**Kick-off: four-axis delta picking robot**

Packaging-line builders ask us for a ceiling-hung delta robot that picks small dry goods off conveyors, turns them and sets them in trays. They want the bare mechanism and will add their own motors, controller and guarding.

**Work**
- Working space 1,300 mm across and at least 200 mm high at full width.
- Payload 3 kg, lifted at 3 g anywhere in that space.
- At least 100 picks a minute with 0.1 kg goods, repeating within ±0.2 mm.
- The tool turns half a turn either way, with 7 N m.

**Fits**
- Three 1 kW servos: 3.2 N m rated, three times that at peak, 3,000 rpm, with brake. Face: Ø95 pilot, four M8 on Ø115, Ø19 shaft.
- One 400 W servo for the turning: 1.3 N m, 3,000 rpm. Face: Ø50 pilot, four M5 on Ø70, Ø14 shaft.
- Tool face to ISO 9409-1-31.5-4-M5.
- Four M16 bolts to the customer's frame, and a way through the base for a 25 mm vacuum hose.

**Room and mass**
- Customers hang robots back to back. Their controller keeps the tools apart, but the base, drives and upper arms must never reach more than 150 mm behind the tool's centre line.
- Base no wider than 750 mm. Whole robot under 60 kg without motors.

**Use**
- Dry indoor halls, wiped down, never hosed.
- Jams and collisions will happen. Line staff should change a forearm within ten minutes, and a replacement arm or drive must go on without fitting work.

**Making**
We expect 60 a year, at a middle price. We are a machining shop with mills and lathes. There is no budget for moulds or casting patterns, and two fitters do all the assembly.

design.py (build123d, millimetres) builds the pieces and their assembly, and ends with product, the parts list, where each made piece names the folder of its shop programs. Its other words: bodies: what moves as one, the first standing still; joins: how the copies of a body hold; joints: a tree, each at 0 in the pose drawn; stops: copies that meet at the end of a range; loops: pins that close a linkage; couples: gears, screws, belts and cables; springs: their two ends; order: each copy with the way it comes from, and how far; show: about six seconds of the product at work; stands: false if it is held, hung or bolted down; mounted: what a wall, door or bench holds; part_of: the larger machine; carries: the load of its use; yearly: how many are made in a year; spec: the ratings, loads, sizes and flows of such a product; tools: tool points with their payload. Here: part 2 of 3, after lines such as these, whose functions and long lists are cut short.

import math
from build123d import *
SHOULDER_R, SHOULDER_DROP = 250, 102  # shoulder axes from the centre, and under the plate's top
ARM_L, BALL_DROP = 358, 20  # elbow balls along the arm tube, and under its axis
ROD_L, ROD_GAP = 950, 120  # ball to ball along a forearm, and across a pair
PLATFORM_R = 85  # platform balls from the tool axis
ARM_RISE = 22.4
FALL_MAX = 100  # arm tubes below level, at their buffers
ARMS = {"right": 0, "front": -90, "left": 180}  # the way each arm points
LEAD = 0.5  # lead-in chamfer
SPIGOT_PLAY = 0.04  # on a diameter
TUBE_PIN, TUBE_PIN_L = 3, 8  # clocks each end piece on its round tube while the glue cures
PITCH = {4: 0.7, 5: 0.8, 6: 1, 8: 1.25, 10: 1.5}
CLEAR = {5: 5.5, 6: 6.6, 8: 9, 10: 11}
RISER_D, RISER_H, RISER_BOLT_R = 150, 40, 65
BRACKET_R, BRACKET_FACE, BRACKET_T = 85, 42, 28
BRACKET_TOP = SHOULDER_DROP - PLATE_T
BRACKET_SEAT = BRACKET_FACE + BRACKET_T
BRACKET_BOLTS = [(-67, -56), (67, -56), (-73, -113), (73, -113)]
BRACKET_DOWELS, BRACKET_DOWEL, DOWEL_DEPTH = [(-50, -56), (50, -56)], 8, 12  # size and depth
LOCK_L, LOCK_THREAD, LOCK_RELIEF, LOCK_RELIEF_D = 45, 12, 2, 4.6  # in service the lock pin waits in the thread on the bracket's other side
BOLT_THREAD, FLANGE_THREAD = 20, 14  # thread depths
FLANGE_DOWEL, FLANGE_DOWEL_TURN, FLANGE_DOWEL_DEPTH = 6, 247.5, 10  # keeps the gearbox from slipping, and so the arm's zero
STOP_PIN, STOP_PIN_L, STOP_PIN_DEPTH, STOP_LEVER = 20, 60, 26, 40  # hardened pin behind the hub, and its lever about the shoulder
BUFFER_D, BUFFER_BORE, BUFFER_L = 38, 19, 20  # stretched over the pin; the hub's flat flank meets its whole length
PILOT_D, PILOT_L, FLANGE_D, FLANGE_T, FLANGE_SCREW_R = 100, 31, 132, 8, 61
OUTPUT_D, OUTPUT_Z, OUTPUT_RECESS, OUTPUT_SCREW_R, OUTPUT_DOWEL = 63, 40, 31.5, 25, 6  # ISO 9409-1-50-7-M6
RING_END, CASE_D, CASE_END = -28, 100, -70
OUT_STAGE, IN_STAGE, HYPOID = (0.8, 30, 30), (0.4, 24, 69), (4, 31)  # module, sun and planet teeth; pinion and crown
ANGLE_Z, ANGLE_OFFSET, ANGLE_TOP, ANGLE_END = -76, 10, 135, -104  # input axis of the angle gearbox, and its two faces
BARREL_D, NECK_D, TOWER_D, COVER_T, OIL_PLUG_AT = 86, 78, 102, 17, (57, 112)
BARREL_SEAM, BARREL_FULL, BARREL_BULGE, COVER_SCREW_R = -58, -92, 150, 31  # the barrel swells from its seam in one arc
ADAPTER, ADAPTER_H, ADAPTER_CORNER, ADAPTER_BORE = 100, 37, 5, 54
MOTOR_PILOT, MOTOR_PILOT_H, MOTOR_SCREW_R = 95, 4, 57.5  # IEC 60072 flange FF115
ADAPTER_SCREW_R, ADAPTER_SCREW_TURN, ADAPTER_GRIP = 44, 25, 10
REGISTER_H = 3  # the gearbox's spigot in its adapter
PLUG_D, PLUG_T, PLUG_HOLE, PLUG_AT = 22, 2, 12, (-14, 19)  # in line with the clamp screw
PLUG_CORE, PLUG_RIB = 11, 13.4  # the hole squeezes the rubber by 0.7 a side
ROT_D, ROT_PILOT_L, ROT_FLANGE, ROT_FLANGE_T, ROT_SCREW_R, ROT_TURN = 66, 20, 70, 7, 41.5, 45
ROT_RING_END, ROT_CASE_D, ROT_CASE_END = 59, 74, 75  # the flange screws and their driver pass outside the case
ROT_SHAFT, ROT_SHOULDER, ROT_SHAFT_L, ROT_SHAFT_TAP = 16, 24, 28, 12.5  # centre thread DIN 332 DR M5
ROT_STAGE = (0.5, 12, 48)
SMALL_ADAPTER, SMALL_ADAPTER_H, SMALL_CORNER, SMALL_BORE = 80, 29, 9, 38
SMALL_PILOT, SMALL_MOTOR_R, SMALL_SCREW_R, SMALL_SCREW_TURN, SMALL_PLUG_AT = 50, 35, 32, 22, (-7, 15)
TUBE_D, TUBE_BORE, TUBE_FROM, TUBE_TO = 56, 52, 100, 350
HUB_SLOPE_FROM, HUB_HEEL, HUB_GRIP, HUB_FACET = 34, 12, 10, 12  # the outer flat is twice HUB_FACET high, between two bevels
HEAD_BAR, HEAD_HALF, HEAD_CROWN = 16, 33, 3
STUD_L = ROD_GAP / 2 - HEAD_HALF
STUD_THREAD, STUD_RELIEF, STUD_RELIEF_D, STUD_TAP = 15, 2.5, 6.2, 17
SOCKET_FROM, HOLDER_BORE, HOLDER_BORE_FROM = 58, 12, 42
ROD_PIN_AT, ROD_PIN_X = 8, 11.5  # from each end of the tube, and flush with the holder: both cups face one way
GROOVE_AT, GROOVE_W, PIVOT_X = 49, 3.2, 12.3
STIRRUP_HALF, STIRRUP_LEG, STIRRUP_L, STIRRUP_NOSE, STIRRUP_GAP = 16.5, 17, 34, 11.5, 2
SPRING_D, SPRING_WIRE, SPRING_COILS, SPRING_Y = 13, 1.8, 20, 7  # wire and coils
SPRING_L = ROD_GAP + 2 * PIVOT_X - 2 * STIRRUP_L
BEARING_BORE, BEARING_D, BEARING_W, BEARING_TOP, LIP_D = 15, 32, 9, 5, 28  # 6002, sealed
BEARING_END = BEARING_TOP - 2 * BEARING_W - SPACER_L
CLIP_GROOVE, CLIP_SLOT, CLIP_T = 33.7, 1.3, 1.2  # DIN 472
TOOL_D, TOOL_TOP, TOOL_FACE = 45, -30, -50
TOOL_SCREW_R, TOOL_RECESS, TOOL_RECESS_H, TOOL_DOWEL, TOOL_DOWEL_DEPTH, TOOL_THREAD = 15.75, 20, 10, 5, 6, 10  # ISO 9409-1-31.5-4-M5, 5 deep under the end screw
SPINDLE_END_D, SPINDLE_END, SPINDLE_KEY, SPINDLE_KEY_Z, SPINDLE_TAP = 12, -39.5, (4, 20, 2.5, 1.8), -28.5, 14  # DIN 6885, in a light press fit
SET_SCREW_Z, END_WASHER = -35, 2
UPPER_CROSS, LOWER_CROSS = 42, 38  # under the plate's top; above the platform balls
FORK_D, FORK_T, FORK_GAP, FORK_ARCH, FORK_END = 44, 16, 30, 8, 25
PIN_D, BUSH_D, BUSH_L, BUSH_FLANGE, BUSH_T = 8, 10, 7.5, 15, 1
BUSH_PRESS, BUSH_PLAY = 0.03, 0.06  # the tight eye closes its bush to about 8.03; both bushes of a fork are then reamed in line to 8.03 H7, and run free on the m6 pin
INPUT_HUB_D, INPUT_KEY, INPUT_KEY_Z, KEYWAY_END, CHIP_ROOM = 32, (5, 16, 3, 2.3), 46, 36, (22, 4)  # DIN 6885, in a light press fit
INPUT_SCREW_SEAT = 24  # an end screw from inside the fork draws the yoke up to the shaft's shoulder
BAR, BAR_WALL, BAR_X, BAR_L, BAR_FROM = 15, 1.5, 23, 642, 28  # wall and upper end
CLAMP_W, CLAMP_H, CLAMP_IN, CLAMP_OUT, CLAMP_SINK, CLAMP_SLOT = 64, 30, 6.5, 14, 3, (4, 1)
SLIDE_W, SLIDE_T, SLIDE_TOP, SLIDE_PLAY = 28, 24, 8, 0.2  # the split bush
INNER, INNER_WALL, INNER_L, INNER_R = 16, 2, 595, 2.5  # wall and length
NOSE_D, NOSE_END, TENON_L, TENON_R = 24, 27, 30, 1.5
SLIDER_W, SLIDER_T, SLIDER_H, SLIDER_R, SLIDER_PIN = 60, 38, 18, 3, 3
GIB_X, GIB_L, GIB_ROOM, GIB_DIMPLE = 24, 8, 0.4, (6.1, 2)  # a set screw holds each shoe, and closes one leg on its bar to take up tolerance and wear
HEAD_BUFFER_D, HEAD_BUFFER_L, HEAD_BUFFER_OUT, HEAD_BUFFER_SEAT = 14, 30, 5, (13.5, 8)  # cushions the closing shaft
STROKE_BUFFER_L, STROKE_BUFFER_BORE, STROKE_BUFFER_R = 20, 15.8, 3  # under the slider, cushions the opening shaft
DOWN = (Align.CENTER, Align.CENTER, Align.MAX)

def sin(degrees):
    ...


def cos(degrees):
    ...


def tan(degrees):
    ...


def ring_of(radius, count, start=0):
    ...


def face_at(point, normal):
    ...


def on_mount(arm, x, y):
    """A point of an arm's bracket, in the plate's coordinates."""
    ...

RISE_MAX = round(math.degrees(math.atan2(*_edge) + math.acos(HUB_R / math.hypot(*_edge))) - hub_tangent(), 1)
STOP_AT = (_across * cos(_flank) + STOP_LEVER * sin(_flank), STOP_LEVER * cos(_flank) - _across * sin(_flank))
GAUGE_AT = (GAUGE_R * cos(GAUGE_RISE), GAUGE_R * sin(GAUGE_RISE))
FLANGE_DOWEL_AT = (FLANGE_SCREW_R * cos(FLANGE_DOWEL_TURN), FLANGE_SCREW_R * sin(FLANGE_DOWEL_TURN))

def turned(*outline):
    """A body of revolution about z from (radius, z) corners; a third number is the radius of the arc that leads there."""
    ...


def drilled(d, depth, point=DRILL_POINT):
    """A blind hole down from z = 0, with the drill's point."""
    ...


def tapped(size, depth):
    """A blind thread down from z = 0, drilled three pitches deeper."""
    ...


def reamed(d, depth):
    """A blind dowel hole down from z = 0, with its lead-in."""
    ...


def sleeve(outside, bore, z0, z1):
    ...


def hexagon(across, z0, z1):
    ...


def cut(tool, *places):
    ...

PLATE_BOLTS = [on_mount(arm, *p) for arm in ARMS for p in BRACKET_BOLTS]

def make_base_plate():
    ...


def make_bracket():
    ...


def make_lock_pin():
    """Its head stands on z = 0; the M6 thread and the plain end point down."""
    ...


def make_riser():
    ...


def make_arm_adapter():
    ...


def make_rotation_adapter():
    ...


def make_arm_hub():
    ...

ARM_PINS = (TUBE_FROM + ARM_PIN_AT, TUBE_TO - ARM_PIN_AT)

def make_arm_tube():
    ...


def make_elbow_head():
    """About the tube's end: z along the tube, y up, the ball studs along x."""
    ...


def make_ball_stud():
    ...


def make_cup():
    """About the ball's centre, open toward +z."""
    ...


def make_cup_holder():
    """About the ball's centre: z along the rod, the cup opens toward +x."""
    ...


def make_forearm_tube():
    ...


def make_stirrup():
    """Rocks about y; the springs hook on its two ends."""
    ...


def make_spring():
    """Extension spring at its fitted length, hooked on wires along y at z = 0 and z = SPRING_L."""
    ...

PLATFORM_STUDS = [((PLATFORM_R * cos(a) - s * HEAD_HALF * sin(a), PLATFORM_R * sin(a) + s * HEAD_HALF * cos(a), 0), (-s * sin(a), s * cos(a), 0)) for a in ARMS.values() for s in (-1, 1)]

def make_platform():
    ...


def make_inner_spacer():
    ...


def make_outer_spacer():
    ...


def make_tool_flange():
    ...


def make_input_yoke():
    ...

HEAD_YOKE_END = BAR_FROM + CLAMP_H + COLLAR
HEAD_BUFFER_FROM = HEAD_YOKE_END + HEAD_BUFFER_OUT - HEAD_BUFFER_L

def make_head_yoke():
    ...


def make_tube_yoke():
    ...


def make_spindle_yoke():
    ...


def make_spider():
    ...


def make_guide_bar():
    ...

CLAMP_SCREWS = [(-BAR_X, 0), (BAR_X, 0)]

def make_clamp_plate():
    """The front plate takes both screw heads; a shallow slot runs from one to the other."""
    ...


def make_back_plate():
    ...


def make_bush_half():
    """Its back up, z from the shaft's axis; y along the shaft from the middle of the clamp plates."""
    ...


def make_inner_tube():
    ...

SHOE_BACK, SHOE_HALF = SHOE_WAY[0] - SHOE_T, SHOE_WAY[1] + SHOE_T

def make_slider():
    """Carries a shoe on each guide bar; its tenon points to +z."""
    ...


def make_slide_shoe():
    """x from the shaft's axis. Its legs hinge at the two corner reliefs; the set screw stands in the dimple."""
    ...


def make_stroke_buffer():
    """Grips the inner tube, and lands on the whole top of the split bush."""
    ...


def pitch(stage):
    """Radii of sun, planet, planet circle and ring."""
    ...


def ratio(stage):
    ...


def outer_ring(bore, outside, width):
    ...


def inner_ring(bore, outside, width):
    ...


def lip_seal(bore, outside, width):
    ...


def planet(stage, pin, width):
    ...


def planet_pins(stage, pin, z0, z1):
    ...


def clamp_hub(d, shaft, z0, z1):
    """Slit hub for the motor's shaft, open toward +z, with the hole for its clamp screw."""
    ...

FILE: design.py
OUTPUT_BEARING, INPUT_BEARING, SMALL_BEARING = (65, 85, 10), (30, 55, 13), (20, 42, 12)  # 71813, 6006, 6004
OUTPUT_BEARINGS_Z, OUTPUT_SEAL_Z = (1, 13), 24


def make_bearing_housing():
    seat = OUTPUT_BEARING[1] / 2
    return turned((seat, 0), (PILOT_D / 2, 0), (PILOT_D / 2, PILOT_L - 1), (PILOT_D / 2 - 1, PILOT_L), (40, PILOT_L), (40, OUTPUT_SEAL_Z - 1), (seat, OUTPUT_SEAL_Z - 1))


def make_ring_gear():
    ring = pitch(OUT_STAGE)[3]
    with BuildPart() as gear:
        add(turned((ring, 0), (FLANGE_D / 2, 0), (FLANGE_D / 2, 1 - FLANGE_T), (FLANGE_D / 2 - 1, -FLANGE_T), (55, -FLANGE_T), (55, -15), (53, -17), (53, RING_END + 1), (52, RING_END), (ring, RING_END)))
        with Locations(*ring_of(FLANGE_SCREW_R, 8)):
            Hole(CLEAR[5] / 2, FLANGE_T)
        with Locations(FLANGE_DOWEL_AT):
            Hole(FLANGE_DOWEL / 2, FLANGE_T)
    return gear.part


def make_output_flange():
    r, journal = OUTPUT_D / 2, OUTPUT_BEARING[0] / 2
    with BuildPart() as flange:
        add(turned((4.03, -2), (35, -2), (35, 1), (journal, 1), (journal, 23), (r, 23), (r, OUTPUT_Z - LEAD), (r - LEAD, OUTPUT_Z), (OUTPUT_RECESS / 2 + LEAD, OUTPUT_Z),
                   (OUTPUT_RECESS / 2, OUTPUT_Z - LEAD), (OUTPUT_RECESS / 2, OUTPUT_Z - 6), (0, OUTPUT_Z - 6), (0, 8), (4.03, 8)))
        planet_pins(OUT_STAGE, 8, -20, -2)
        cut(tapped(6, 12), *[(*p, OUTPUT_Z) for p in ring_of(OUTPUT_SCREW_R, 8)[1:]])
        cut(reamed(OUTPUT_DOWEL, 7), (OUTPUT_SCREW_R, 0, OUTPUT_Z))
    return flange.part


def sun_end():
    """(radius, z) of the output stage's sun with its pilot in the output flange."""
    sun = pitch(OUT_STAGE)[0]
    return [(sun, -21), (sun, -2.1), (4, -2.1), (4, 7), (0, 7)]


def make_first_carrier():
    with BuildPart() as carrier:
        add(turned((0, -22), (2.03, -22), (2.03, -27), (28, -27), (28, -21), *sun_end()))
        planet_pins(IN_STAGE, 6, -40.5, -27)
    return carrier.part


def adapter_threads(screw_r, screw_turn, screw):
    cut(tapped(screw, 12), *[(*p, 0) for p in ring_of(screw_r, 4, screw_turn)])


def make_input_housing():
    """z from the adapter's seat, away from the arm."""
    ring, deep, r = pitch(IN_STAGE)[3], CASE_END - RING_END, (ADAPTER_BORE - SPIGOT_PLAY) / 2
    with BuildPart() as housing:
        add(turned((ring, deep), (CASE_D / 2, deep), (CASE_D / 2, 0), (r, 0), (r, REGISTER_H), (23.5, REGISTER_H), (23.5, -14), (27.5, -14), (27.5, -29), (ring, -29)))
        adapter_threads(ADAPTER_SCREW_R, ADAPTER_SCREW_TURN, 6)
    return housing.part


def make_input_shaft():
    sun = pitch(IN_STAGE)[0]
    with BuildPart() as shaft:
        add(turned((0, -47), (2, -47), (2, -42.9), (sun, -42.9), (sun, -30), (17, -30), (17, -27), (15, -27), (15, 5), (0, 5)))
        add(clamp_hub(44, 19, 5, 32))
        cut(drilled(19, 14), (0, 0, 7))
    return shaft.part


TOWER = Pos(-ANGLE_OFFSET, -ANGLE_TOP, ANGLE_Z) * Rot(90, 0, 0)  # the angle gearbox's adapter seat, z up
OIL_PLUG = TOWER * Rot(0, 0, OIL_PLUG_AT[0]) * Pos(TOWER_D / 2, 0, OIL_PLUG_AT[1] - ANGLE_TOP) * Rot(0, 90, 0)


def make_angle_housing():
    r, top, barrel = TOWER_D / 2, (ADAPTER_BORE - SPIGOT_PLAY) / 2, BARREL_D / 2
    with BuildPart() as housing:
        add(turned((0, RING_END), (CASE_D / 2, RING_END), (CASE_D / 2, RING_END - 10), (NECK_D / 2, RING_END - 12), (NECK_D / 2, BARREL_SEAM + 1), (NECK_D / 2 - 1, BARREL_SEAM),
                   (NECK_D / 2, BARREL_SEAM - 1), (barrel, BARREL_FULL, BARREL_BULGE), (barrel, ANGLE_END), (0, ANGLE_END)))
        with Locations(TOWER):
            add(turned((0, -ANGLE_TOP), (24, -ANGLE_TOP), (27.5, 28 - ANGLE_TOP), (27.5, 34 - ANGLE_TOP), (r - 8, 52 - ANGLE_TOP), (r, 66 - ANGLE_TOP, -30), (r, -12), (r - 2, -11), (r - 2, -8), (r - 1, -7),
                       (r - 1, -5), (r - 3, -4), (r - 3, 0), (top, 0), (top, REGISTER_H), (0, REGISTER_H)))
        cut(turned((0, RING_END), (21, RING_END), (21, -46), (30, -46), (33, -60), (36, -80), (36, ANGLE_END), (barrel - 0.5, ANGLE_END), (barrel - 0.5, ANGLE_END - COVER_T), (0, ANGLE_END - COVER_T)))
        cut(turned((0, 20 - ANGLE_TOP), (20, 20 - ANGLE_TOP), (20, -78), (27.5, -78), (27.5, -65), (38, -60), (38, -32), (27.5, -27), (27.5, -14), (23.5, -14), (23.5, REGISTER_H), (0, REGISTER_H)), TOWER)
        cut(tapped(6, 12), *[TOWER * Pos(*p) for p in ring_of(ADAPTER_SCREW_R, 4, ADAPTER_SCREW_TURN)])
        cut(sleeve(PLUG_D, 0, -3, 2), OIL_PLUG)
    return housing.part


def make_angle_cover():
    end = ANGLE_END - COVER_T
    with BuildPart() as cover:
        add(turned((0, end), (NECK_D / 2 - 3, end), (NECK_D / 2 + 1, end + 4), (BARREL_D / 2 - 1, ANGLE_END - 1), (BARREL_D / 2 - 1, ANGLE_END), (36, ANGLE_END), (36, ANGLE_END + 3), (21, ANGLE_END + 3), (21, end + 6), (0, end + 6)))
        heads = [(*p, end) for p in ring_of(COVER_SCREW_R, 6)]  # its screws are painted with it
        with Locations(*heads):
            Cylinder(3.5, 3, align=DOWN)
        cut(hexagon(3, -3, -0.5), *heads)
    return cover.part


def make_crown_wheel():
    return turned((0, -114), (10, -114), (10, -102), (13, -102), (13, -97), (34, -97), (34, ANGLE_Z - 8.6), (20, ANGLE_Z - 6.2), (20, -88), (12, -88), (12, -46), (10, -46), (10, -21), *sun_end())


def make_pinion_shaft():
    with BuildPart() as shaft:
        add(turned((0, 18 - ANGLE_TOP), (6, 18 - ANGLE_TOP), (8.2, 32 - ANGLE_TOP), (8.2, 37 - ANGLE_TOP), (17, 44 - ANGLE_TOP), (17, -78), (15, -78), (15, 5), (0, 5)))
        add(clamp_hub(44, 19, 5, 32))
        cut(drilled(19, 14), (0, 0, 7))
    return shaft.part


def make_oil_plug():
    with BuildPart() as plug:
        add(turned((0, -3), (PLUG_D / 2, -3), (PLUG_D / 2, 0.5), (PLUG_D / 2 - 1, 1.5), (0, 1.5)))
        with Locations(Pos(0, 0, 1.5) * Rot(0, 0, 45)):
            Box(PLUG_D, 2, 3, mode=Mode.SUBTRACT)
    return plug.part


def make_rotation_housing():
    r, ring = ROT_D / 2, pitch(ROT_STAGE)[3]
    with BuildPart() as housing:
        with BuildSketch():
            Rectangle(ROT_FLANGE, ROT_FLANGE)
            Circle(ROT_SCREW_R + 6, mode=Mode.INTERSECT)
            with Locations(*ring_of(ROT_SCREW_R, 4, 45)):
                Circle(CLEAR[5] / 2, mode=Mode.SUBTRACT)
        extrude(amount=ROT_FLANGE_T)
        add(turned((0, -ROT_PILOT_L), (r - 1, -ROT_PILOT_L), (r, 1 - ROT_PILOT_L), (r, 24), (r - 0.7, 25), (r, 26), (r, 41), (r - 1, 42), (r - 1, 44), (r, 45), (r, 50),
                   (ROT_CASE_D / 2, ROT_RING_END - 2), (ROT_CASE_D / 2, ROT_RING_END), (0, ROT_RING_END)))
        cut(turned((0, -ROT_PILOT_L), (17.5, -ROT_PILOT_L), (17.5, -12), (21, -12), (21, 21), (ring, 21), (ring, 44), (21, 44), (21, ROT_RING_END), (0, ROT_RING_END)))
    return housing.part


def make_rotation_cap():
    """z from the adapter's seat."""
    r, deep = (SMALL_BORE - SPIGOT_PLAY) / 2, ROT_RING_END - ROT_CASE_END
    with BuildPart() as cap:
        add(turned((17.5, deep), (ROT_CASE_D / 2, deep), (ROT_CASE_D / 2, 0), (r, 0), (r, REGISTER_H), (17.5, REGISTER_H)))
        adapter_threads(SMALL_SCREW_R, SMALL_SCREW_TURN, 5)
    return cap.part


KEY_Z, ROT_SHAFT_END = INPUT_KEY_Z - UPPER_CROSS - RISER_H, -ROT_SHOULDER - ROT_SHAFT_L


def make_rotation_shaft():
    r, end = ROT_SHAFT / 2, ROT_SHAFT_END
    with BuildPart() as shaft:
        add(turned((0, end), (r - LEAD, end), (r, end + LEAD), (r, -ROT_SHOULDER), (10, -ROT_SHOULDER), (10, 20), (13, 20), (13, 22), (23, 22), (23, 28), (0, 28)))
        planet_pins(ROT_STAGE, 8, 28, 43)
        with BuildSketch(Plane.YZ.offset(ROT_SHAFT / 2)):
            with Locations((0, KEY_Z)):
                SlotOverall(INPUT_KEY[1], INPUT_KEY[0], rotation=90)
        extrude(amount=-INPUT_KEY[2], mode=Mode.SUBTRACT)
        cut(tapped(5, ROT_SHAFT_TAP), face_at((0, 0, end), (0, 0, -1)))
    return shaft.part


def make_rotation_input():
    sun = pitch(ROT_STAGE)[0]
    with BuildPart() as shaft:
        add(turned((0, 28.5), (sun, 28.5), (sun, 44), (12, 44), (12, 47), (10, 47), (10, ROT_CASE_END + 4), (0, ROT_CASE_END + 4)))
        add(clamp_hub(32, 14, ROT_CASE_END + 4, ROT_CASE_END + 23))
        cut(drilled(14, 8), (0, 0, ROT_CASE_END + 6))
    return shaft.part


# ================================================================ standard parts
def shank(size, length):
    tip = min(0.6, 0.12 * size)
    return [(0, -length), (size / 2 - tip, -length), (size / 2, tip - length), (size / 2, 0)]


def hex_bolt(size, length):
    across, high = {8: (13, 5.3), 10: (16, 6.4)}[size]
    with BuildPart() as bolt:
        add(hexagon(across, 0, high))
        add(turned((0, 0), (across, 0), (across, high - across / 2 * tan(30)), (across / 2, high), (0, high)), mode=Mode.INTERSECT)
        add(turned(*shank(size, length), (0, 0)))
    return bolt.part


def cap_screw(size, length):
    head, key = {5: (8.5, 4), 6: (10, 5), 8: (13, 6)}[size]
    with BuildPart() as screw:
        add(turned(*shank(size, length), (head / 2, 0), (head / 2, 0.9 * size), (head / 2 - 0.1 * size, size), (0, size)))
        cut(hexagon(key, 0.45 * size, size))
    return screw.part


def button_screw(length):
    with BuildPart() as screw:
        add(turned(*shank(5, length), (4.75, 0), (4.75, 0.4), (1.9, 2.75, -5.5), (0, 2.75)))
        cut(hexagon(3, 1.1, 3))
    return screw.part


def set_screw(size, length):
    with BuildPart() as screw:
        add(turned(*shank(size, length), (0, 0)))
        cut(hexagon(size / 2, -0.39 * length, 0))
    return screw.part


def dowel(d, length):
    c = d / 10
    return turned((0, 0), (d / 2 - c, 0), (d / 2, c), (d / 2, length - c), (d / 2 - c, length), (0, length))


def parallel_key(width, length):
    with BuildPart() as key:
        with BuildSketch():
            SlotOverall(length, width)
        extrude(amount=width)
    return key.part


def make_lower_buffer():
    return sleeve(BUFFER_D, BUFFER_BORE, 0, BUFFER_L)


def make_head_buffer():
    r = HEAD_BUFFER_D / 2
    return turned((0, 0), (r - LEAD, 0), (r, LEAD), (r, HEAD_BUFFER_L), (0, HEAD_BUFFER_L))


def make_access_plug():
    with BuildPart() as plug:
        ribs = [corner for z in (-8, -5) for corner in ((PLUG_CORE / 2, z), (PLUG_RIB / 2, z + 1), (PLUG_RIB / 2, z + 2.5), (PLUG_CORE / 2, z + 2.5))]
        add(turned((0, -8), *ribs, (PLUG_CORE / 2, -PLUG_T), (PLUG_D / 2 - 0.3, -PLUG_T), (PLUG_D / 2 - 0.3, -0.5), (PLUG_D / 2 - 1, 0.3), (0, 0.3)))
        cut(hexagon(6, -4, 1))
    return plug.part


def make_pin_bush():
    bore = (PIN_D + BUSH_PLAY) / 2
    return turned((bore, BUSH_T - BUSH_L), (BUSH_D / 2 - 0.4, BUSH_T - BUSH_L), (BUSH_D / 2, BUSH_T - BUSH_L + 0.8), (BUSH_D / 2, 0), (BUSH_FLANGE / 2, 0), (BUSH_FLANGE / 2, BUSH_T), (bore, BUSH_T))


def make_circlip():
    outer, gap = CLIP_GROOVE / 2, 6.6
    with BuildPart() as clip:
        with BuildSketch():
            Circle(outer)
            with Locations((0, -0.6)):
                Circle(outer - 2.6, mode=Mode.SUBTRACT)
            with Locations(*[(s * 5.3, -13) for s in (-1, 1)]):
                Circle(2.6)
                Circle(1.25, mode=Mode.SUBTRACT)
            Rectangle(gap, 2 * outer, align=(Align.CENTER, Align.MAX), mode=Mode.SUBTRACT)
        extrude(amount=CLIP_T)
    return clip.part


def make_spring_pin():
    with BuildPart() as pin:
        add(sleeve(SLIDER_PIN, SLIDER_PIN - 1.2, -INNER, 0))
        with Locations((0, -SLIDER_PIN / 2, 0)):
            Box(0.36, SLIDER_PIN, INNER, align=DOWN, mode=Mode.SUBTRACT)
    return pin.part


# ================================================================ pose and places
ELBOW_R = SHOULDER_R + ARM_L * cos(ARM_RISE) + BALL_DROP * sin(ARM_RISE)
ROD_LEAN = math.degrees(math.asin((ELBOW_R - PLATFORM_R) / ROD_L))
PLATFORM_Z = -TOOL_FACE  # the tool face lies at z = 0
SHOULDER_Z = PLATFORM_Z + ROD_L * cos(ROD_LEAN) - ARM_L * sin(ARM_RISE) + BALL_DROP * cos(ARM_RISE)
CEILING = SHOULDER_Z + SHOULDER_DROP
FLIP = Rot(180, 0, 0)

PLATE = Pos(0, 0, CEILING)
MOUNT = {arm: Pos(*on_mount(arm, 0, 0), SHOULDER_Z) * Rot(0, 0, -90 if arm == "front" else 0) for arm in ARMS}
HAND = {"right": 1, "front": 1, "left": -1}  # the left arm points out of its bracket's other side
HUB = {arm: MOUNT[arm] * Rot(0, -ARM_RISE if HAND[arm] > 0 else 180 + ARM_RISE, 0) for arm in ARMS}
TO_SEAT = Pos(0, -BRACKET_SEAT, 0) * Rot(-90, 0, 0)
GEARBOX = {arm: MOUNT[arm] * TO_SEAT for arm in ARMS}
OUTPUT = {arm: HUB[arm] * TO_SEAT for arm in ARMS}
COAXIAL = ["right", "left"]
INPUT = {arm: GEARBOX[arm] * (Pos(0, 0, CASE_END) * FLIP if arm in COAXIAL else TOWER * Rot(0, 0, 180)) for arm in ARMS}
TUBE = {arm: Rot(0, 0, a) * Pos(SHOULDER_R, 0, SHOULDER_Z) * Rot(0, -ARM_RISE, 0) * Rot(0, 90, 0) * Rot(0, 0, 90) for arm, a in ARMS.items()}  # z along the tube, y up
RODS = [(arm, s) for arm in ARMS for s in (-1, 1)]
ROD = {(arm, s): Rot(0, 0, ARMS[arm]) * Pos(PLATFORM_R, s * ROD_GAP / 2, PLATFORM_Z) * Rot(0, ROD_LEAN, 0) * Rot(0, 0, -90 * s) for arm, s in RODS}  # z up the rod, x inward
ENDS = [ROD[rod] * end for rod in RODS for end in (Pos(0, 0, ROD_L) * FLIP, Pos())]  # each rod's upper and lower holder
STIRRUPS = [end * Pos(-PIVOT_X, 0, GROOVE_AT) for end in ENDS]
SPRINGS = [(k, k + 2, STIRRUPS[k] * Pos(STIRRUP_L, y, 0) * Rot(0, 90, 0)) for first in range(0, 12, 4) for k in (first, first + 1) for y in (-SPRING_Y, SPRING_Y)]
ROTATION = PLATE * Pos(0, 0, RISER_H)
ROTATION_INPUT = ROTATION * Pos(0, 0, ROT_CASE_END) * Rot(0, 0, 180 + ROT_TURN)
PLATFORM = Pos(0, 0, PLATFORM_Z)
CROSSES = [Pos(0, 0, CEILING - UPPER_CROSS), PLATFORM * Pos(0, 0, LOWER_CROSS)]
ACROSS, TO_FRONT = Rot(0, 0, 90), Rot(0, 0, -90)
YOKES = [CROSSES[0] * ACROSS, CROSSES[0] * FLIP, CROSSES[1], CROSSES[1] * TO_FRONT * FLIP]  # input, head, tube, spindle: the middle two in phase
TOOL = PLATFORM * TO_FRONT  # key and set screw face the front
BAR_TOP = CEILING - UPPER_CROSS - BAR_FROM
CLAMPS = [Pos(0, 0, z) * Rot(0, 0, a) * Rot(90, 0, 0) for z in (BAR_TOP - CLAMP_H / 2, BAR_TOP - BAR_L + CLAMP_H / 2) for a in (0, 180)]
INNER_TOP = PLATFORM_Z + LOWER_CROSS + NOSE_END + INNER_L
SHOES = [Pos(0, 0, INNER_TOP + SLIDER_H / 2) * turn for turn in (FLIP, Rot(0, 0, 180))]  # right and left, both dimples to the front
LOWER_STOPS = [MOUNT[arm] * face_at((HAND[arm] * STOP_AT[0], -BRACKET_FACE - STOP_PIN_DEPTH, STOP_AT[1]), (0, 1, 0)) for arm in ARMS]
ANGLE_SCREWS = [k for k in range(8) if k not in (5, 6)]  # the tower stands over the other two

if __name__ == "__main__":
    bolt, washer = hex_bolt(10, 45), sleeve(20, 10.5, 0, 2)
    riser_bolt, riser_washer = hex_bolt(8, 60), sleeve(16, 8.4, 0, 1.6)
    m5, m6, m8, gauge_screw = cap_screw(5, 20), cap_screw(6, 20), cap_screw(8, 20), cap_screw(6, 12)
    bracket, arm_adapter, plug = make_bracket(), make_arm_adapter(), make_access_plug()
    housing, ring_gear, output = make_bearing_housing(), make_ring_gear(), make_output_flange()
    big_outer, big_inner, big_seal = outer_ring(*OUTPUT_BEARING), inner_ring(*OUTPUT_BEARING), lip_seal(OUTPUT_D, 80, 7)
    mid_outer, mid_inner, mid_seal = outer_ring(*INPUT_BEARING), inner_ring(*INPUT_BEARING), lip_seal(30, 47, 7)
    small_outer, small_inner, small_seal = outer_ring(*SMALL_BEARING), inner_ring(*SMALL_BEARING), lip_seal(20, 35, 7)
    output_planet, input_planet, rotation_planet = planet(OUT_STAGE, 8, 16), planet(IN_STAGE, 6, 12.8), planet(ROT_STAGE, 8, 13)
    carrier, input_housing, input_shaft = make_first_carrier(), make_input_housing(), make_input_shaft()
    hub, arm_tube, head, stud = make_arm_hub(), make_arm_tube(), make_elbow_head(), make_ball_stud()
    holder, cup, rod_tube, stirrup, spring = make_cup_holder(), make_cup(), make_forearm_tube(), make_stirrup(), make_spring()
    bracket_dowel, hub_dowel, long_pin, short_pin = dowel(BRACKET_DOWEL, 24), dowel(OUTPUT_DOWEL, 14), dowel(PIN_D, 45), dowel(PIN_D, 18)
    buffer, stop_pin, lock_pin = make_lower_buffer(), dowel(STOP_PIN, STOP_PIN_L), make_lock_pin()
    flange_dowel, tube_pin = dowel(FLANGE_DOWEL, 16), dowel(TUBE_PIN, TUBE_PIN_L)
    back_plate, shoe, gib_screw = make_back_plate(), make_slide_shoe(), set_screw(6, GIB_L)
    spider, pin_bush, bar, clamp, bush_half, clamp_screw = make_spider(), make_pin_bush(), make_guide_bar(), make_clamp_plate(), make_bush_half(), button_screw(25)
    spindle_outer, spindle_inner = outer_ring(BEARING_BORE, BEARING_D, BEARING_W), inner_ring(BEARING_BORE, BEARING_D, BEARING_W)
    bolts = [PLATE * Pos(*p) for p in PLATE_BOLTS]
    riser_bolts = [ROTATION * Pos(*p) for p in ring_of(RISER_BOLT_R, 4)]
    input_bearings = [INPUT[arm] * Pos(0, 0, -27) for arm in ARMS] + [INPUT["front"] * Pos(0, 0, -78)]
    crown_bearings = [GEARBOX["front"] * Pos(0, 0, z) for z in (-46, -114)]
    rotation_bearings = [ROTATION * Pos(0, 0, z) for z in (-12, 8, 47)]
    spindle_bearings = [PLATFORM * Pos(0, 0, z) for z in (BEARING_TOP - BEARING_W, BEARING_END)]
    to_x = Rot(0, 90, 0)
    assembly = Compound(children=[
        PLATE * make_base_plate(),  # Base plate-1
        *[MOUNT[arm] * bracket for arm in ARMS],  # Bracket
        *[MOUNT[arm] * Pos(*p, BRACKET_TOP - DOWEL_DEPTH) * bracket_dowel for arm in ARMS for p in BRACKET_DOWELS],  # Bracket dowel
        *[place * washer for place in bolts],  # Bracket washer
        *[place * Pos(0, 0, 2) * bolt for place in bolts],  # Bracket bolt
        *[MOUNT[arm] * face_at((HAND[arm] * GAUGE_AT[0], -BRACKET_SEAT, GAUGE_AT[1]), (0, -1, 0)) * gauge_screw for arm in ARMS],  # Gauge screw
        *[MOUNT[arm] * face_at((-HAND[arm] * GAUGE_AT[0], -BRACKET_SEAT, GAUGE_AT[1]), (0, -1, 0)) * lock_pin for arm in ARMS],  # Lock pin
        *[place * stop_pin for place in LOWER_STOPS],  # Stop pin
        *[place * Pos(0, 0, STOP_PIN_L - BUFFER_L) * buffer for place in LOWER_STOPS],  # Lower buffer
        *[GEARBOX[arm] * Pos(*FLANGE_DOWEL_AT, FLANGE_DOWEL_DEPTH) * FLIP * flange_dowel for arm in ARMS],  # Gearbox dowel
        *[GEARBOX[arm] * housing for arm in ARMS],  # Bearing housing
        *[GEARBOX[arm] * ring_gear for arm in ARMS],  # Ring gear
        *[GEARBOX[arm] * Pos(0, 0, z) * big_outer for arm in ARMS for z in OUTPUT_BEARINGS_Z],  # Output bearing outer
        *[GEARBOX[arm] * Pos(0, 0, z) * big_inner for arm in ARMS for z in OUTPUT_BEARINGS_Z],  # Output bearing inner
        *[GEARBOX[arm] * Pos(0, 0, OUTPUT_SEAL_Z) * big_seal for arm in ARMS],  # Output seal
        *[OUTPUT[arm] * output for arm in ARMS],  # Output flange
        *[OUTPUT[arm] * Pos(*p, -18.1) * output_planet for arm in ARMS for p in ring_of(pitch(OUT_STAGE)[2], 3)],  # Output planet
        *[GEARBOX[arm] * carrier for arm in COAXIAL],  # First carrier
        *[GEARBOX[arm] * Pos(*p, -39.9) * input_planet for arm in COAXIAL for p in ring_of(pitch(IN_STAGE)[2], 3)],  # Input planet
        *[INPUT[arm] * input_housing for arm in COAXIAL],  # Input housing
        *[INPUT[arm] * input_shaft for arm in COAXIAL],  # Input shaft
        *[place * mid_outer for place in input_bearings],  # Input bearing outer
        *[place * mid_inner for place in input_bearings],  # Input bearing inner
        *[INPUT[arm] * Pos(0, 0, -12) * mid_seal for arm in ARMS],  # Input seal
        GEARBOX["front"] * make_angle_housing(),  # Angle housing-1
        GEARBOX["front"] * make_angle_cover(),  # Angle cover-1
        GEARBOX["front"] * OIL_PLUG * make_oil_plug(),  # Oil plug-1
        GEARBOX["front"] * make_crown_wheel(),  # Crown wheel-1
        INPUT["front"] * make_pinion_shaft(),  # Pinion shaft-1
        *[place * small_outer for place in crown_bearings],  # Crown bearing outer
        *[place * small_inner for place in crown_bearings],  # Crown bearing inner
        *[GEARBOX[arm] * Pos(*p, -FLANGE_T) * FLIP * m5 for arm in ARMS for k, p in enumerate(ring_of(FLANGE_SCREW_R, 8)) if arm in COAXIAL or k in ANGLE_SCREWS],  # Gearbox screw
        *[INPUT[arm] * arm_adapter for arm in ARMS],  # Arm adapter
        *[INPUT[arm] * Pos(*p, ADAPTER_GRIP) * m6 for arm in ARMS for p in ring_of(ADAPTER_SCREW_R, 4, ADAPTER_SCREW_TURN)],  # Adapter screw
        *[INPUT[arm] * Pos(*p, ADAPTER_H) * m8 for arm in COAXIAL for p in ring_of(MOTOR_SCREW_R, 4, 45)],  # Motor screw
        *[place * to_x * plug for place in [INPUT[arm] * Pos(ADAPTER / 2, *PLUG_AT) for arm in ARMS] + [ROTATION_INPUT * Pos(SMALL_ADAPTER / 2, *SMALL_PLUG_AT)]],  # Access plug
        PLATE * make_riser(),  # Riser-1
        *[place * riser_washer for place in riser_bolts],  # Riser washer
        *[place * Pos(0, 0, 1.6) * riser_bolt for place in riser_bolts],  # Riser bolt
        ROTATION * Rot(0, 0, ROT_TURN) * make_rotation_housing(),  # Rotation housing-1
        ROTATION_INPUT * make_rotation_cap(),  # Rotation cap-1
        ROTATION * ACROSS * make_rotation_shaft(),  # Rotation shaft-1
        ROTATION * Rot(0, 0, 180 + ROT_TURN) * make_rotation_input(),  # Rotation input-1
        *[ROTATION * ACROSS * Pos(*p, 28.1) * rotation_planet for p in ring_of(pitch(ROT_STAGE)[2], 3)],  # Rotation planet
        *[place * small_outer for place in rotation_bearings],  # Rotation bearing outer
        *[place * small_inner for place in rotation_bearings],  # Rotation bearing inner
        *[place * small_seal for place in (ROTATION * Pos(0, 0, -13) * FLIP, ROTATION * Pos(0, 0, ROT_RING_END + 2))],  # Rotation seal
        *[ROTATION * Pos(*p, ROT_FLANGE_T) * m5 for p in ring_of(ROT_SCREW_R, 4)],  # Rotation screw
        ROTATION_INPUT * make_rotation_adapter(),  # Rotation adapter-1
        *[ROTATION_INPUT * Pos(*p, ADAPTER_GRIP) * m5 for p in ring_of(SMALL_SCREW_R, 4, SMALL_SCREW_TURN)],  # Small adapter screw
        *[HUB[arm] * hub for arm in ARMS],  # Arm hub
        *[OUTPUT[arm] * Pos(OUTPUT_SCREW_R, 0, OUTPUT_Z - 7) * hub_dowel for arm in ARMS],  # Hub dowel
        *[OUTPUT[arm] * Pos(*p, OUTPUT_Z + HUB_GRIP) * m6 for arm in ARMS for p in ring_of(OUTPUT_SCREW_R, 8)[1:]],  # Hub screw
        *[TUBE[arm] * Pos(0, 0, TUBE_FROM) * arm_tube for arm in ARMS],  # Arm tube
        *[TUBE[arm] * Pos(0, 0, TUBE_TO) * head for arm in ARMS],  # Elbow head
        *[TUBE[arm] * face_at((0, -TUBE_D / 2, x), (0, 1, 0)) * tube_pin for arm in ARMS for x in ARM_PINS],  # Arm pin
        *[end * to_x * Pos(0, 0, STUD_L) * FLIP * stud for end in ENDS],  # Ball stud
        *[end * holder for end in ENDS],  # Cup holder
        *[end * to_x * cup for end in ENDS],  # Cup
        *[ROD[rod] * Pos(0, 0, SOCKET_FROM) * rod_tube for rod in RODS],  # Forearm tube
        *[end * face_at((ROD_PIN_X, 0, SOCKET_FROM + ROD_PIN_AT), (-1, 0, 0)) * tube_pin for end in ENDS],  # Forearm pin
        *[place * stirrup for place in STIRRUPS],  # Stirrup
        *[place * spring for _, _, place in SPRINGS],  # Spring
        PLATFORM * make_platform(),  # Platform-1
        *[place * spindle_outer for place in spindle_bearings],  # Spindle bearing outer
        *[place * spindle_inner for place in spindle_bearings],  # Spindle bearing inner
        PLATFORM * Pos(0, 0, BEARING_END + BEARING_W) * make_outer_spacer(),  # Outer spacer-1
        PLATFORM * Pos(0, 0, BEARING_END + BEARING_W) * make_inner_spacer(),  # Inner spacer-1
        PLATFORM * Pos(0, 0, BEARING_END - CLIP_T) * make_circlip(),  # Circlip-1
        YOKES[3] * make_spindle_yoke(),  # Spindle yoke-1
        TOOL * Pos(SPINDLE_END_D / 2 - SPINDLE_KEY[2], 0, SPINDLE_KEY_Z) * to_x * parallel_key(*SPINDLE_KEY[:2]),  # Spindle key-1
        TOOL * make_tool_flange(),  # Tool flange-1
        PLATFORM * Pos(0, 0, TOOL_FACE + TOOL_RECESS_H) * FLIP * sleeve(15, 5.3, 0, END_WASHER),  # End washer-1
        PLATFORM * Pos(0, 0, TOOL_FACE + TOOL_RECESS_H - END_WASHER) * FLIP * button_screw(12),  # End screw-1
        TOOL * Pos(SPINDLE_END_D / 2 - SPINDLE_KEY[2] + SPINDLE_KEY[0] + 10, 0, SET_SCREW_Z) * to_x * set_screw(4, 10),  # Flange set screw-1
        YOKES[0] * make_input_yoke(),  # Input yoke-1
        YOKES[0] * Pos(ROT_SHAFT / 2 - INPUT_KEY[2], 0, INPUT_KEY_Z) * to_x * parallel_key(*INPUT_KEY[:2]),  # Input key-1
        YOKES[0] * Pos(0, 0, INPUT_SCREW_SEAT) * FLIP * cap_screw(5, 16),  # Yoke screw-1
        YOKES[1] * make_head_yoke(),  # Head yoke-1

        YOKES[1] * Pos(0, 0, HEAD_BUFFER_FROM) * make_head_buffer(),  # Head buffer-1
        YOKES[2] * make_tube_yoke(),  # Tube yoke-1
        *[place * face_at((s * FORK_GAP / 2, 0, 0), (-s, 0, 0)) * pin_bush for place in YOKES for s in (-1, 1)],  # Pin bush
        *[place * spider for place in CROSSES],  # Spider
        *[place * to_x * Pos(0, 0, -22.5) * long_pin for place in CROSSES],  # Long pin
        *[place * face_at((0, s * PIN_D / 2, 0), (0, s, 0)) * short_pin for place in CROSSES for s in (-1, 1)],  # Short pin
        *[Pos(s * BAR_X, 0, BAR_TOP - BAR_L) * bar for s in (-1, 1)],  # Guide bar
        *[place * clamp for place in CLAMPS[::2]],  # Clamp plate
        *[place * back_plate for place in CLAMPS[1::2]],  # Back plate
        *[place * Pos(*p, CLAMP_OUT - CLAMP_SINK) * clamp_screw for place in CLAMPS[::2] for p in CLAMP_SCREWS],  # Clamp screw
        *[place * bush_half for place in CLAMPS[2:]],  # Bush half
        Pos(0, 0, INNER_TOP - INNER_L) * make_inner_tube(),  # Inner tube-1
        Pos(0, 0, INNER_TOP) * FLIP * make_slider(),  # Slider-1
        Pos(0, -INNER / 2, INNER_TOP - TENON_L / 2) * Rot(90, 0, 0) * make_spring_pin(),  # Slider pin-1
        *[place * shoe for place in SHOES],  # Slide shoe
        *[place * face_at((GIB_X, SHOE_HALF - GIB_DIMPLE[1] + GIB_L, 0), (0, 1, 0)) * gib_screw for place in SHOES],  # Gib screw
        Pos(0, 0, INNER_TOP - STROKE_BUFFER_L) * make_stroke_buffer(),  # Stroke buffer-1
    ])


# ================================================================ the product
def n(piece, *numbers):
    return [f"{piece}-{k}" for k in numbers]


def some(piece, first, count):
    return n(piece, *range(first, first + count))


def at(place, *point):
    return list((place * Pos(*point)).position) if point else list(place.position)


def way(place, *direction):
    return [round(b - a, 9) for a, b in zip(at(place), at(place, *direction))]


def put(copies, direction=None, travel=None):
    return {"put": copies, **({"from": direction, "travel": travel} if direction else {})}


def hinge(name, on, moves, place, axis=(0, 0, 1), **more):
    return {"name": name, "type": "hinge", "on": on, "moves": moves, "at": at(place), "axis": way(place, *axis), **more}


def made(folder, material, finish, **more):
    return {"folder": folder, "material": material, "finish": finish, **more}


def bought(name, material, finish, grams, **more):
    return {"bought": name, "material": material, "finish": finish, "grams": grams, **more}


def thread(size, start, end, male=False):
    return {"male": male, "d": size, "pitch": PITCH[size], "from": list(start), "to": list(end)}


def threads_in(place, points, size, depth):
    return [thread(size, at(place, *p, 0), at(place, *p, -depth)) for p in points]


def shoulder_angles(x, y, drop):
    """The three shoulders' values that put the tool face at x, y and so far under the plate's top."""
    reach, z, values = math.hypot(ARM_L, BALL_DROP), drop + TOOL_FACE - SHOULDER_DROP, {}
    for arm, a in ARMS.items():
        out, aside = x * cos(a) + y * sin(a) + PLATFORM_R - SHOULDER_R, y * cos(a) - x * sin(a)
        span = math.hypot(out, z)
        fall = math.atan2(z, out) - math.acos((reach ** 2 + span ** 2 + aside ** 2 - ROD_L ** 2) / (2 * reach * span))
        values[f"shoulder {arm}"] = round(math.degrees(fall - math.atan2(BALL_DROP, ARM_L)) + ARM_RISE, 1)
    return values


ALUMINIUM, BLACK, DARK, BRIGHT, BLUE = "aluminium 6061-T6", "#3a3a3a anodised aluminium", "#555554 anodised aluminium", "bright aluminium", "#1414dc paint"
STAINLESS, BLACKENED, CARBON = "stainless steel", "blackened steel", "#2c2c2c plastic"
ARM_GEARBOX = "planetary gearbox 31:1 with ISO 9409-1-50 flange output, frame 100, coaxial or with hypoid angle stage, 100 N m rated, 300 N m peak, IP65"
ROTATION_GEARBOX = "planetary gearbox 10:1 with keyed and tapped 16 mm shaft, frame 70, 20 N m rated, IP65"
arm_part = lambda grams, finish="steel", material="steel", **more: bought(ARM_GEARBOX, material, finish, grams, **more)
rotation_part = lambda grams, finish="steel", material="steel", **more: bought(ROTATION_GEARBOX, material, finish, grams, **more)
standard = lambda name, finish=STAINLESS: {"bought": name, "finish": finish}
adapter_screws = ring_of(ADAPTER_SCREW_R, 4, ADAPTER_SCREW_TURN)

pieces = {
    "Base plate": made("base_plate", ALUMINIUM, BLACK),
    "Bracket": made("bracket", ALUMINIUM, BLACK, threads=threads_in(TO_SEAT, ring_of(FLANGE_SCREW_R, 8), 5, -FLANGE_THREAD)
                    + threads_in(TO_SEAT, [(s * GAUGE_AT[0], -GAUGE_AT[1]) for s in (-1, 1)], 6, -FLANGE_THREAD) + threads_in(Pos(0, 0, BRACKET_TOP), BRACKET_BOLTS, 10, BOLT_THREAD)),
    "Lock pin": made("lock_pin", "stainless steel 420", STAINLESS, threads=[thread(6, (0, 0, -LOCK_RELIEF), (0, 0, -LOCK_THREAD), True)]),  # hardened
    "Riser": made("riser", ALUMINIUM, BLACK),
    "Arm adapter": made("arm_adapter", ALUMINIUM, BRIGHT),
    "Rotation adapter": made("rotation_adapter", ALUMINIUM, BRIGHT),
    "Arm hub": made("arm_hub", ALUMINIUM, DARK),
    "Elbow head": made("elbow_head", ALUMINIUM, DARK, threads=[thread(8, (s * HEAD_HALF, -BALL_DROP, ARM_L - TUBE_TO), (s * (HEAD_HALF - STUD_TAP), -BALL_DROP, ARM_L - TUBE_TO)) for s in (-1, 1)]),
    "Ball stud": made("ball_stud", "stainless steel 420", STAINLESS, threads=[thread(8, (0, 0, -STUD_RELIEF), (0, 0, -STUD_THREAD), True)]),
    "Cup holder": made("cup_holder", ALUMINIUM, DARK),
    "Cup": made("cup", "acetal (POM)", "white plastic"),
    "Stirrup": made("stirrup", "stainless spring steel 301", STAINLESS),
    "Platform": made("platform", ALUMINIUM, BRIGHT, threads=[thread(8, p, [a - STUD_TAP * b for a, b in zip(p, d)]) for p, d in PLATFORM_STUDS]),
    "Outer spacer": made("outer_spacer", ALUMINIUM, BRIGHT),
    "Inner spacer": made("inner_spacer", ALUMINIUM, BRIGHT),
    "Tool flange": made("tool_flange", ALUMINIUM, BLACK),
    "Input yoke": made("input_yoke", ALUMINIUM, BRIGHT),
    "Head yoke": made("head_yoke", ALUMINIUM, BRIGHT),
    "Tube yoke": made("tube_yoke", ALUMINIUM, BRIGHT),
    "Spindle yoke": made("spindle_yoke", "stainless steel 303", STAINLESS),
    "Spider": made("spider", "stainless steel 303", STAINLESS),
    "Guide bar": made("guide_bar", "aluminium 6063-T6", "#40372a anodised aluminium"),
    "Clamp plate": made("clamp_plate", ALUMINIUM, BRIGHT),
    "Back plate": made("back_plate", ALUMINIUM, BRIGHT),
    "Bush half": made("bush_half", "acetal (POM)", "#c8c6c0 plastic"),
    "Slider": made("slider", ALUMINIUM, BLACK),
    "Slide shoe": made("slide_shoe", "acetal (POM)", "#c8c6c0 plastic"),
    "Stroke buffer": made("stroke_buffer", "TPU", "black rubber"),  # 95 Shore A
    "Arm tube": bought("carbon fibre tube 56 x 52, cut to 250 and cross-drilled", "carbon fibre", "#484848 plastic", 132),
    "Forearm tube": bought("carbon fibre tube 18 x 16, high modulus, cut to 834 and cross-drilled", "carbon fibre", CARBON, 70),
    "Inner tube": bought("square carbon fibre tube 16 x 16 x 2, roll-wrapped with +-45 degree plies, cut to 595 and cross-drilled", "carbon fibre", "#383838 plastic", 98),
    "Spring": bought("extension spring 1.8 x 13 with hooks, 20 coils, free length 56.5, 3.4 N/mm, 8 N initial tension", "stainless spring steel 301", STAINLESS, 16, flexible=True),
    "Bearing housing": arm_part(580),
    "Ring gear": arm_part(1350, BLUE),
    "Output flange": arm_part(990, threads=threads_in(Pos(0, 0, OUTPUT_Z), ring_of(OUTPUT_SCREW_R, 8)[1:], 6, 12)),
    "Output bearing outer": arm_part(80), "Output bearing inner": arm_part(50), "Output seal": arm_part(15, "black rubber", "rubber FKM"),
    "Output planet": arm_part(50), "First carrier": arm_part(190), "Input planet": arm_part(55),
    "Input housing": arm_part(600, BRIGHT, "aluminium", threads=threads_in(Pos(), adapter_screws, 6, 12)),
    "Input shaft": arm_part(420), "Input bearing outer": arm_part(75), "Input bearing inner": arm_part(40), "Input seal": arm_part(9, "black rubber", "rubber FKM"),
    "Angle housing": arm_part(2000, BLUE, "aluminium", threads=threads_in(TOWER, adapter_screws, 6, 12)),
    "Angle cover": arm_part(220, BLUE, "aluminium"), "Oil plug": arm_part(12), "Crown wheel": arm_part(620), "Pinion shaft": arm_part(830),
    "Crown bearing outer": arm_part(45), "Crown bearing inner": arm_part(24),
    "Rotation housing": rotation_part(1200, BLUE),
    "Rotation cap": rotation_part(150, BRIGHT, "aluminium", threads=threads_in(Pos(), ring_of(SMALL_SCREW_R, 4, SMALL_SCREW_TURN), 5, 12)),
    "Rotation shaft": rotation_part(255, threads=[thread(5, (0, 0, ROT_SHAFT_END), (0, 0, ROT_SHAFT_END + ROT_SHAFT_TAP))]),
    "Rotation input": rotation_part(180), "Rotation planet": rotation_part(40),
    "Rotation bearing outer": rotation_part(45), "Rotation bearing inner": rotation_part(24), "Rotation seal": rotation_part(5, "black rubber", "rubber FKM"),
    "Spindle bearing outer": {"bought": "BEARING 6002"}, "Spindle bearing inner": {"bought": "BEARING 6002"},
    "Circlip": bought("bore circlip DIN 472 32 x 1.2, groove 33.7 x 1.3", "spring steel", "blackened spring steel", 2.3),
    "Pin bush": bought("flanged plain bush 8 x 10 x 7.5, flange 15, plastic", "filled pa6 with solid lubricant", "dark grey plastic", 0.45),
    "Slider pin": bought("slotted spring pin ISO 8752 3 x 16, heavy duty, 6.32 kN", "spring steel", "oiled spring steel", 0.5, flexible=True),
    "Input key": bought("parallel key DIN6885 A 5 x 5 x 16, steel C45", "steel C45", "bright steel", 2.9),
    "Spindle key": bought("parallel key DIN6885 A 4 x 4 x 20, steel C45", "steel C45", "bright steel", 2.4),
    "End washer": bought("thick washer DIN 7349 5.3 x 15 x 2, stainless steel", "stainless steel 304", STAINLESS, 2.4),
    "Access plug": bought("ribbed push-in sealing plug for a 12 mm hole, head 21", "rubber NBR", "grey plastic", 2),
    "Lower buffer": bought("polyurethane tube 38 x 19, 95 Shore A, cut to 20", "TPU", "black rubber", 20),
    "Head buffer": bought("polyurethane rod 14, 95 Shore A, cut to 30", "TPU", "black rubber", 5.4),
    "Stop pin": bought("hardened dowel pin 20 m6 x 60, steel, ISO 8734, black oxide", "bearing steel 100Cr6", BLACKENED, 146),
    # Screws and studs go in with medium threadlocker, but gauge screws and lock pins dry. Hub screws are class 10.9 at 13 N m, gearbox screws A4-80 at 6 N m:
    # friction alone then carries 330 N m at either flange, and a dowel in each keeps the zero through a crash.
    "Bracket bolt": standard("ISO4017 M10x45"), "Bracket washer": standard("ISO7089 M10"), "Bracket dowel": standard("ISO2338 8x24"),
    "Riser bolt": standard("ISO4017 M8x60"), "Riser washer": standard("ISO7089 M8"), "Gauge screw": standard("ISO4762 M6x12", BLACKENED),
    "Gearbox screw": standard("ISO4762 M5x20"), "Rotation screw": standard("ISO4762 M5x20"), "Small adapter screw": standard("ISO4762 M5x20"),
    "Adapter screw": standard("ISO4762 M6x20"), "Motor screw": standard("ISO4762 M8x20", BLACKENED), "Hub screw": standard("ISO4762 M6x20", BLACKENED), "Hub dowel": standard("ISO2338 6x14"),
    "Long pin": standard("ISO2338 8x45"), "Short pin": standard("ISO2338 8x18"), "Clamp screw": standard("ISO7380 M5x25", BLACKENED), "End screw": standard("ISO7380 M5x12"),
    "Flange set screw": standard("ISO4026 M4x10"), "Yoke screw": standard("ISO4762 M5x16"), "Gib screw": standard("ISO4026 M6x8"),
    "Gearbox dowel": standard("ISO2338 6x16"), "Arm pin": standard("ISO2338 3x8", BLACKENED), "Forearm pin": standard("ISO2338 3x8", BLACKENED),
}

X, Y, Z = [1, 0, 0], [0, 1, 0], [0, 0, 1]
back = lambda direction: [-v for v in direction]
bodies, joins, joints, stops, loops, couples = {"base": ["Base plate-1"]}, [], [], [], [], []
order = [put(["Base plate-1"])]


def gear(name, copies, on, place, drive, turns, driver):
    """A gear inside a bought gearbox, on its own hinge."""
    bodies[name] = copies
    joints.append(hinge(name, on, name, place))
    couples.append({"follows": name, "drive": drive, "ratio": turns, "between": [copies[0], driver], "unit": True})


def planets(name, copies, on, place, stage, drive, turns, driver):
    for k, (copy, p) in enumerate(zip(copies, ring_of(pitch(stage)[2], 3)), 1):
        gear(f"{name} {k}", [copy], on, place * Pos(*p), drive, -turns * (2 + stage[1] / stage[2]), driver)


first_screw = 1
for i, arm in enumerate(ARMS, 1):
    shoulder, flange, out, hand = f"shoulder {arm}", f"Output flange-{i}", way(GEARBOX[arm], *Z), HAND[arm]
    studs, pins, motor_side = n("Ball stud", 4 * i - 3, 4 * i - 1), some("Arm pin", 2 * i - 1, 2), way(INPUT[arm], *Z)
    bodies[f"arm {arm}"] = [flange, *some("Output bearing inner", 2 * i - 1, 2), f"Arm hub-{i}", f"Hub dowel-{i}", *some("Hub screw", 7 * i - 6, 7), f"Arm tube-{i}", f"Elbow head-{i}", *pins, *studs]
    others = {f"shoulder {other}": 58 for other in ARMS if other != arm}
    # Only the buyer's motor and its brake hold an arm. Without them the linkage sinks onto its buffers, unless the lock pins are in.
    joints.append(hinge(shoulder, "base", f"arm {arm}", GEARBOX[arm] * Pos(0, 0, 12), (0, 0, hand), range=[ARM_RISE - RISE_MAX, ARM_RISE + FALL_MAX], after=others))
    stops += [{"joint": shoulder, "at": ARM_RISE - RISE_MAX, "between": [f"Arm hub-{i}", "Base plate-1"]}, {"joint": shoulder, "at": ARM_RISE + FALL_MAX, "between": [f"Arm hub-{i}", f"Lower buffer-{i}"]}]
    planets(f"planet {arm}", some("Output planet", 3 * i - 2, 3), f"arm {arm}", OUTPUT[arm] * Pos(0, 0, -10), OUT_STAGE, shoulder, hand, flange)
    unit = [f"Bearing housing-{i}", f"Ring gear-{i}", flange, f"Output seal-{i}", f"Input seal-{i}", f"Input bearing outer-{i}", f"Input bearing inner-{i}",
            *some("Output bearing outer", 2 * i - 1, 2), *some("Output bearing inner", 2 * i - 1, 2), *some("Output planet", 3 * i - 2, 3)]
    if arm in COAXIAL:
        c = COAXIAL.index(arm) + 1
        gear(f"carrier {arm}", [f"First carrier-{c}"], "base", GEARBOX[arm], shoulder, hand * ratio(OUT_STAGE), flange)
        planets(f"first planet {arm}", some("Input planet", 3 * c - 2, 3), f"carrier {arm}", GEARBOX[arm] * Pos(0, 0, -33), IN_STAGE, f"carrier {arm}", 1, f"First carrier-{c}")
        gear(f"input {arm}", [f"Input shaft-{c}", f"Input bearing inner-{i}"], "base", GEARBOX[arm] * Pos(0, 0, -50), f"carrier {arm}", ratio(IN_STAGE), f"First carrier-{c}")
        unit += [f"First carrier-{c}", f"Input housing-{c}", f"Input shaft-{c}", *some("Input planet", 3 * c - 2, 3)]
    else:
        gear("crown wheel", ["Crown wheel-1", *n("Crown bearing inner", 1, 2)], "base", GEARBOX[arm] * Pos(0, 0, ANGLE_Z), shoulder, ratio(OUT_STAGE), flange)
        gear(f"input {arm}", ["Pinion shaft-1", *n("Input bearing inner", i, 4)], "base", INPUT[arm] * Pos(0, 0, -45), "crown wheel", HYPOID[1] / HYPOID[0], "Crown wheel-1")
        unit += ["Angle housing-1", "Angle cover-1", "Oil plug-1", "Crown wheel-1", "Pinion shaft-1", "Input bearing outer-4", "Input bearing inner-4", *n("Crown bearing outer", 1, 2), *n("Crown bearing inner", 1, 2)]
    screws = some("Gearbox screw", first_screw, 8 if arm in COAXIAL else len(ANGLE_SCREWS))
    first_screw += len(screws)
    joins += [[f"Bracket dowel-{k}", f"Bracket-{i}", "press"] for k in (2 * i - 1, 2 * i)] + [[f"Hub dowel-{i}", flange, "press"], [f"Access plug-{i}", f"Arm adapter-{i}", "press"],
              [f"Stop pin-{i}", f"Bracket-{i}", "press"], [f"Lower buffer-{i}", f"Stop pin-{i}", "press"], [f"Arm tube-{i}", f"Arm hub-{i}", "glue"], [f"Elbow head-{i}", f"Arm tube-{i}", "glue"],
              [f"Gearbox dowel-{i}", f"Bracket-{i}", "press"], [pins[0], f"Arm hub-{i}", "press"], [pins[1], f"Elbow head-{i}", "press"]]
    along, across = way(TUBE[arm], *Z), way(ENDS[4 * i - 4], *X)
    order += [
        {"group": f"drive {arm}", "steps": [
            put([f"Bracket-{i}"]), put(some("Bracket dowel", 2 * i - 1, 2), Z, 20), put([f"Stop pin-{i}"], out, 35), put([f"Lower buffer-{i}"], out, 35), put([f"Gauge screw-{i}"], back(out), 70), put([f"Lock pin-{i}"], back(out), 70),
            put([f"Gearbox dowel-{i}"], back(out), 70), put(unit, back(out), 110), put(screws, back(out), 130), put([f"Hub dowel-{i}"], out, 20), put([f"Arm adapter-{i}"], motor_side, 45),
            put(some("Adapter screw", 4 * i - 3, 4), motor_side, 50), put([f"Access plug-{i}"], way(INPUT[arm], *X), 20),
            *([put(some("Motor screw", 4 * c - 3, 4), motor_side, 25)] if arm in COAXIAL else [])]},
        put([f"@drive {arm}"], back(Z), 130), put(some("Bracket washer", 4 * i - 3, 4), Z, 90), put(some("Bracket bolt", 4 * i - 3, 4), Z, 130),
        {"group": f"upper arm {arm}", "steps": [
            put([f"Arm hub-{i}"]), put([f"Arm tube-{i}"], along, 50), put([f"Elbow head-{i}"], along, 35), put(pins, way(TUBE[arm], 0, -1, 0), 15),
            put(studs[:1], back(across), 20), put(studs[1:], across, 20)]},
        {"put": [f"@upper arm {arm}"], "path": [[20 * v for v in out], [0, 0, -300]]}, put(some("Hub screw", 7 * i - 6, 7), out, 75)]

# The platform hangs on the six forearms. In the tree it follows the fourth axis, and each forearm stands on it and closes a loop at its elbow
# Two springs press each cup on with 172 N, and with 110 N at full side swing, where the rated lift leaves hardly any margin.
# No cup reaches past its ball's equator: in a crash its rim gives and the ball climbs out. The stirrups' grooves are hard anodised and greased.
bodies["platform"] = ["Platform-1", *n("Ball stud", *range(2, 13, 2)), *n("Spindle bearing outer", 1, 2), "Outer spacer-1", "Circlip-1"]
rod_order, wrists = [], []
for j, (arm, s) in enumerate(RODS, 1):
    rod, upper, lower = f"rod {j}", ENDS[2 * j - 2], ENDS[2 * j - 1]
    ends = (2 * j - 1, 2 * j)
    bodies[rod] = [f"Forearm tube-{j}", *n("Cup holder", *ends), *n("Forearm pin", *ends), *n("Cup", *ends), *n("Stirrup", *ends)]
    wrists.append({"name": f"wrist {j}", "type": "ball", "on": "platform", "moves": rod, "at": at(lower), "axis": way(lower, *Z)})
    loops.append({"type": "ball", "between": [rod, f"arm {arm}"], "at": at(upper)})
    for k in ends:
        joins += [[f"Cup holder-{k}", f"Forearm tube-{j}", "glue"], [f"Forearm pin-{k}", f"Cup holder-{k}", "press"], [f"Cup-{k}", f"Cup holder-{k}", "press"], [f"Stirrup-{k}", f"Cup holder-{k}", "linked"]]
    inward, along = way(lower, *X), way(lower, *Z)
    rod_order += [
        {"group": f"forearm {j}", "steps": [
            put([f"Forearm tube-{j}"]), put([f"Cup holder-{ends[0]}"], along, 35), put([f"Cup holder-{ends[1]}"], back(along), 35),
            put(n("Forearm pin", *ends), inward, 12), put(n("Cup", *ends), inward, 25),
            *[{"put": [f"Stirrup-{k}"], "path": [[-3 * v for v in inward], [-70 * v for v in way(ENDS[k - 1], *Z)]]} for k in ends]]},
        {"put": [f"@forearm {j}"], "path": [[-8 * v for v in inward], [-150 * v for v in way(Rot(0, 0, ARMS[arm]) * Rot(0, ROD_LEAN, 0), -1, 0, 0)]]}]
springs = [{"copy": f"Spring-{k}", "from": [f"rod {a // 2 + 1}", at(place)], "to": [f"rod {b // 2 + 1}", at(place, 0, 0, SPRING_L)]} for k, (a, b, place) in enumerate(SPRINGS, 1)]
for k, (a, b, place) in enumerate(SPRINGS, 1):
    bodies[f"rod {a // 2 + 1}"].append(f"Spring-{k}")

# Fourth axis: gearbox, universal joint, telescope, universal joint, spindle.
bodies |= {
    "input yoke": ["Rotation shaft-1", *n("Rotation bearing inner", 1, 2), "Input yoke-1", "Input key-1", "Yoke screw-1", *n("Pin bush", 1, 2)],
    "upper spider": ["Spider-1", "Long pin-1", *n("Short pin", 1, 2)],
    "outer shaft": ["Head yoke-1", "Head buffer-1", *n("Pin bush", 3, 4), *n("Guide bar", 1, 2), *n("Clamp plate", 1, 2), *n("Back plate", 1, 2), *some("Clamp screw", 1, 4), *n("Bush half", 1, 2)],
    "inner shaft": ["Inner tube-1", "Slider-1", "Slider pin-1", *n("Slide shoe", 1, 2), *n("Gib screw", 1, 2), "Stroke buffer-1", "Tube yoke-1", *n("Pin bush", 5, 6)],
    "lower spider": ["Spider-2", "Long pin-2", *n("Short pin", 3, 4)],
    "spindle": ["Spindle yoke-1", *n("Pin bush", 7, 8), *n("Spindle bearing inner", 1, 2), "Inner spacer-1", "Spindle key-1", "Tool flange-1", "End washer-1", "End screw-1", "Flange set screw-1"]}
# Near the centre line the shaft ends the travel before the arms' own stops do, 4 over the working space and 124 under it. So both its ends
# are buffered, and all from the yoke screw to the end screw bears 3 kN, where the drives at their peak pull with 2 kN.
STROKE = [INNER_TOP + SLIDER_H - (CEILING - UPPER_CROSS - HEAD_YOKE_END - HEAD_BUFFER_OUT), INNER_TOP - STROKE_BUFFER_L - (BAR_TOP - BAR_L + CLAMP_H + SLIDE_TOP)]
joints += [
    hinge("rotation", "base", "input yoke", ROTATION),
    hinge("upper cross y", "input yoke", "upper spider", CROSSES[0], Y), hinge("upper cross x", "upper spider", "outer shaft", CROSSES[0], X),
    {"name": "telescope", "type": "slide", "on": "outer shaft", "moves": "inner shaft", "at": at(CLAMPS[2]), "axis": back(Z), "range": STROKE},
    hinge("lower cross x", "inner shaft", "lower spider", CROSSES[1], X), hinge("lower cross y", "lower spider", "spindle", CROSSES[1], Y),
    hinge("spindle bearings", "spindle", "platform", PLATFORM), *wrists]
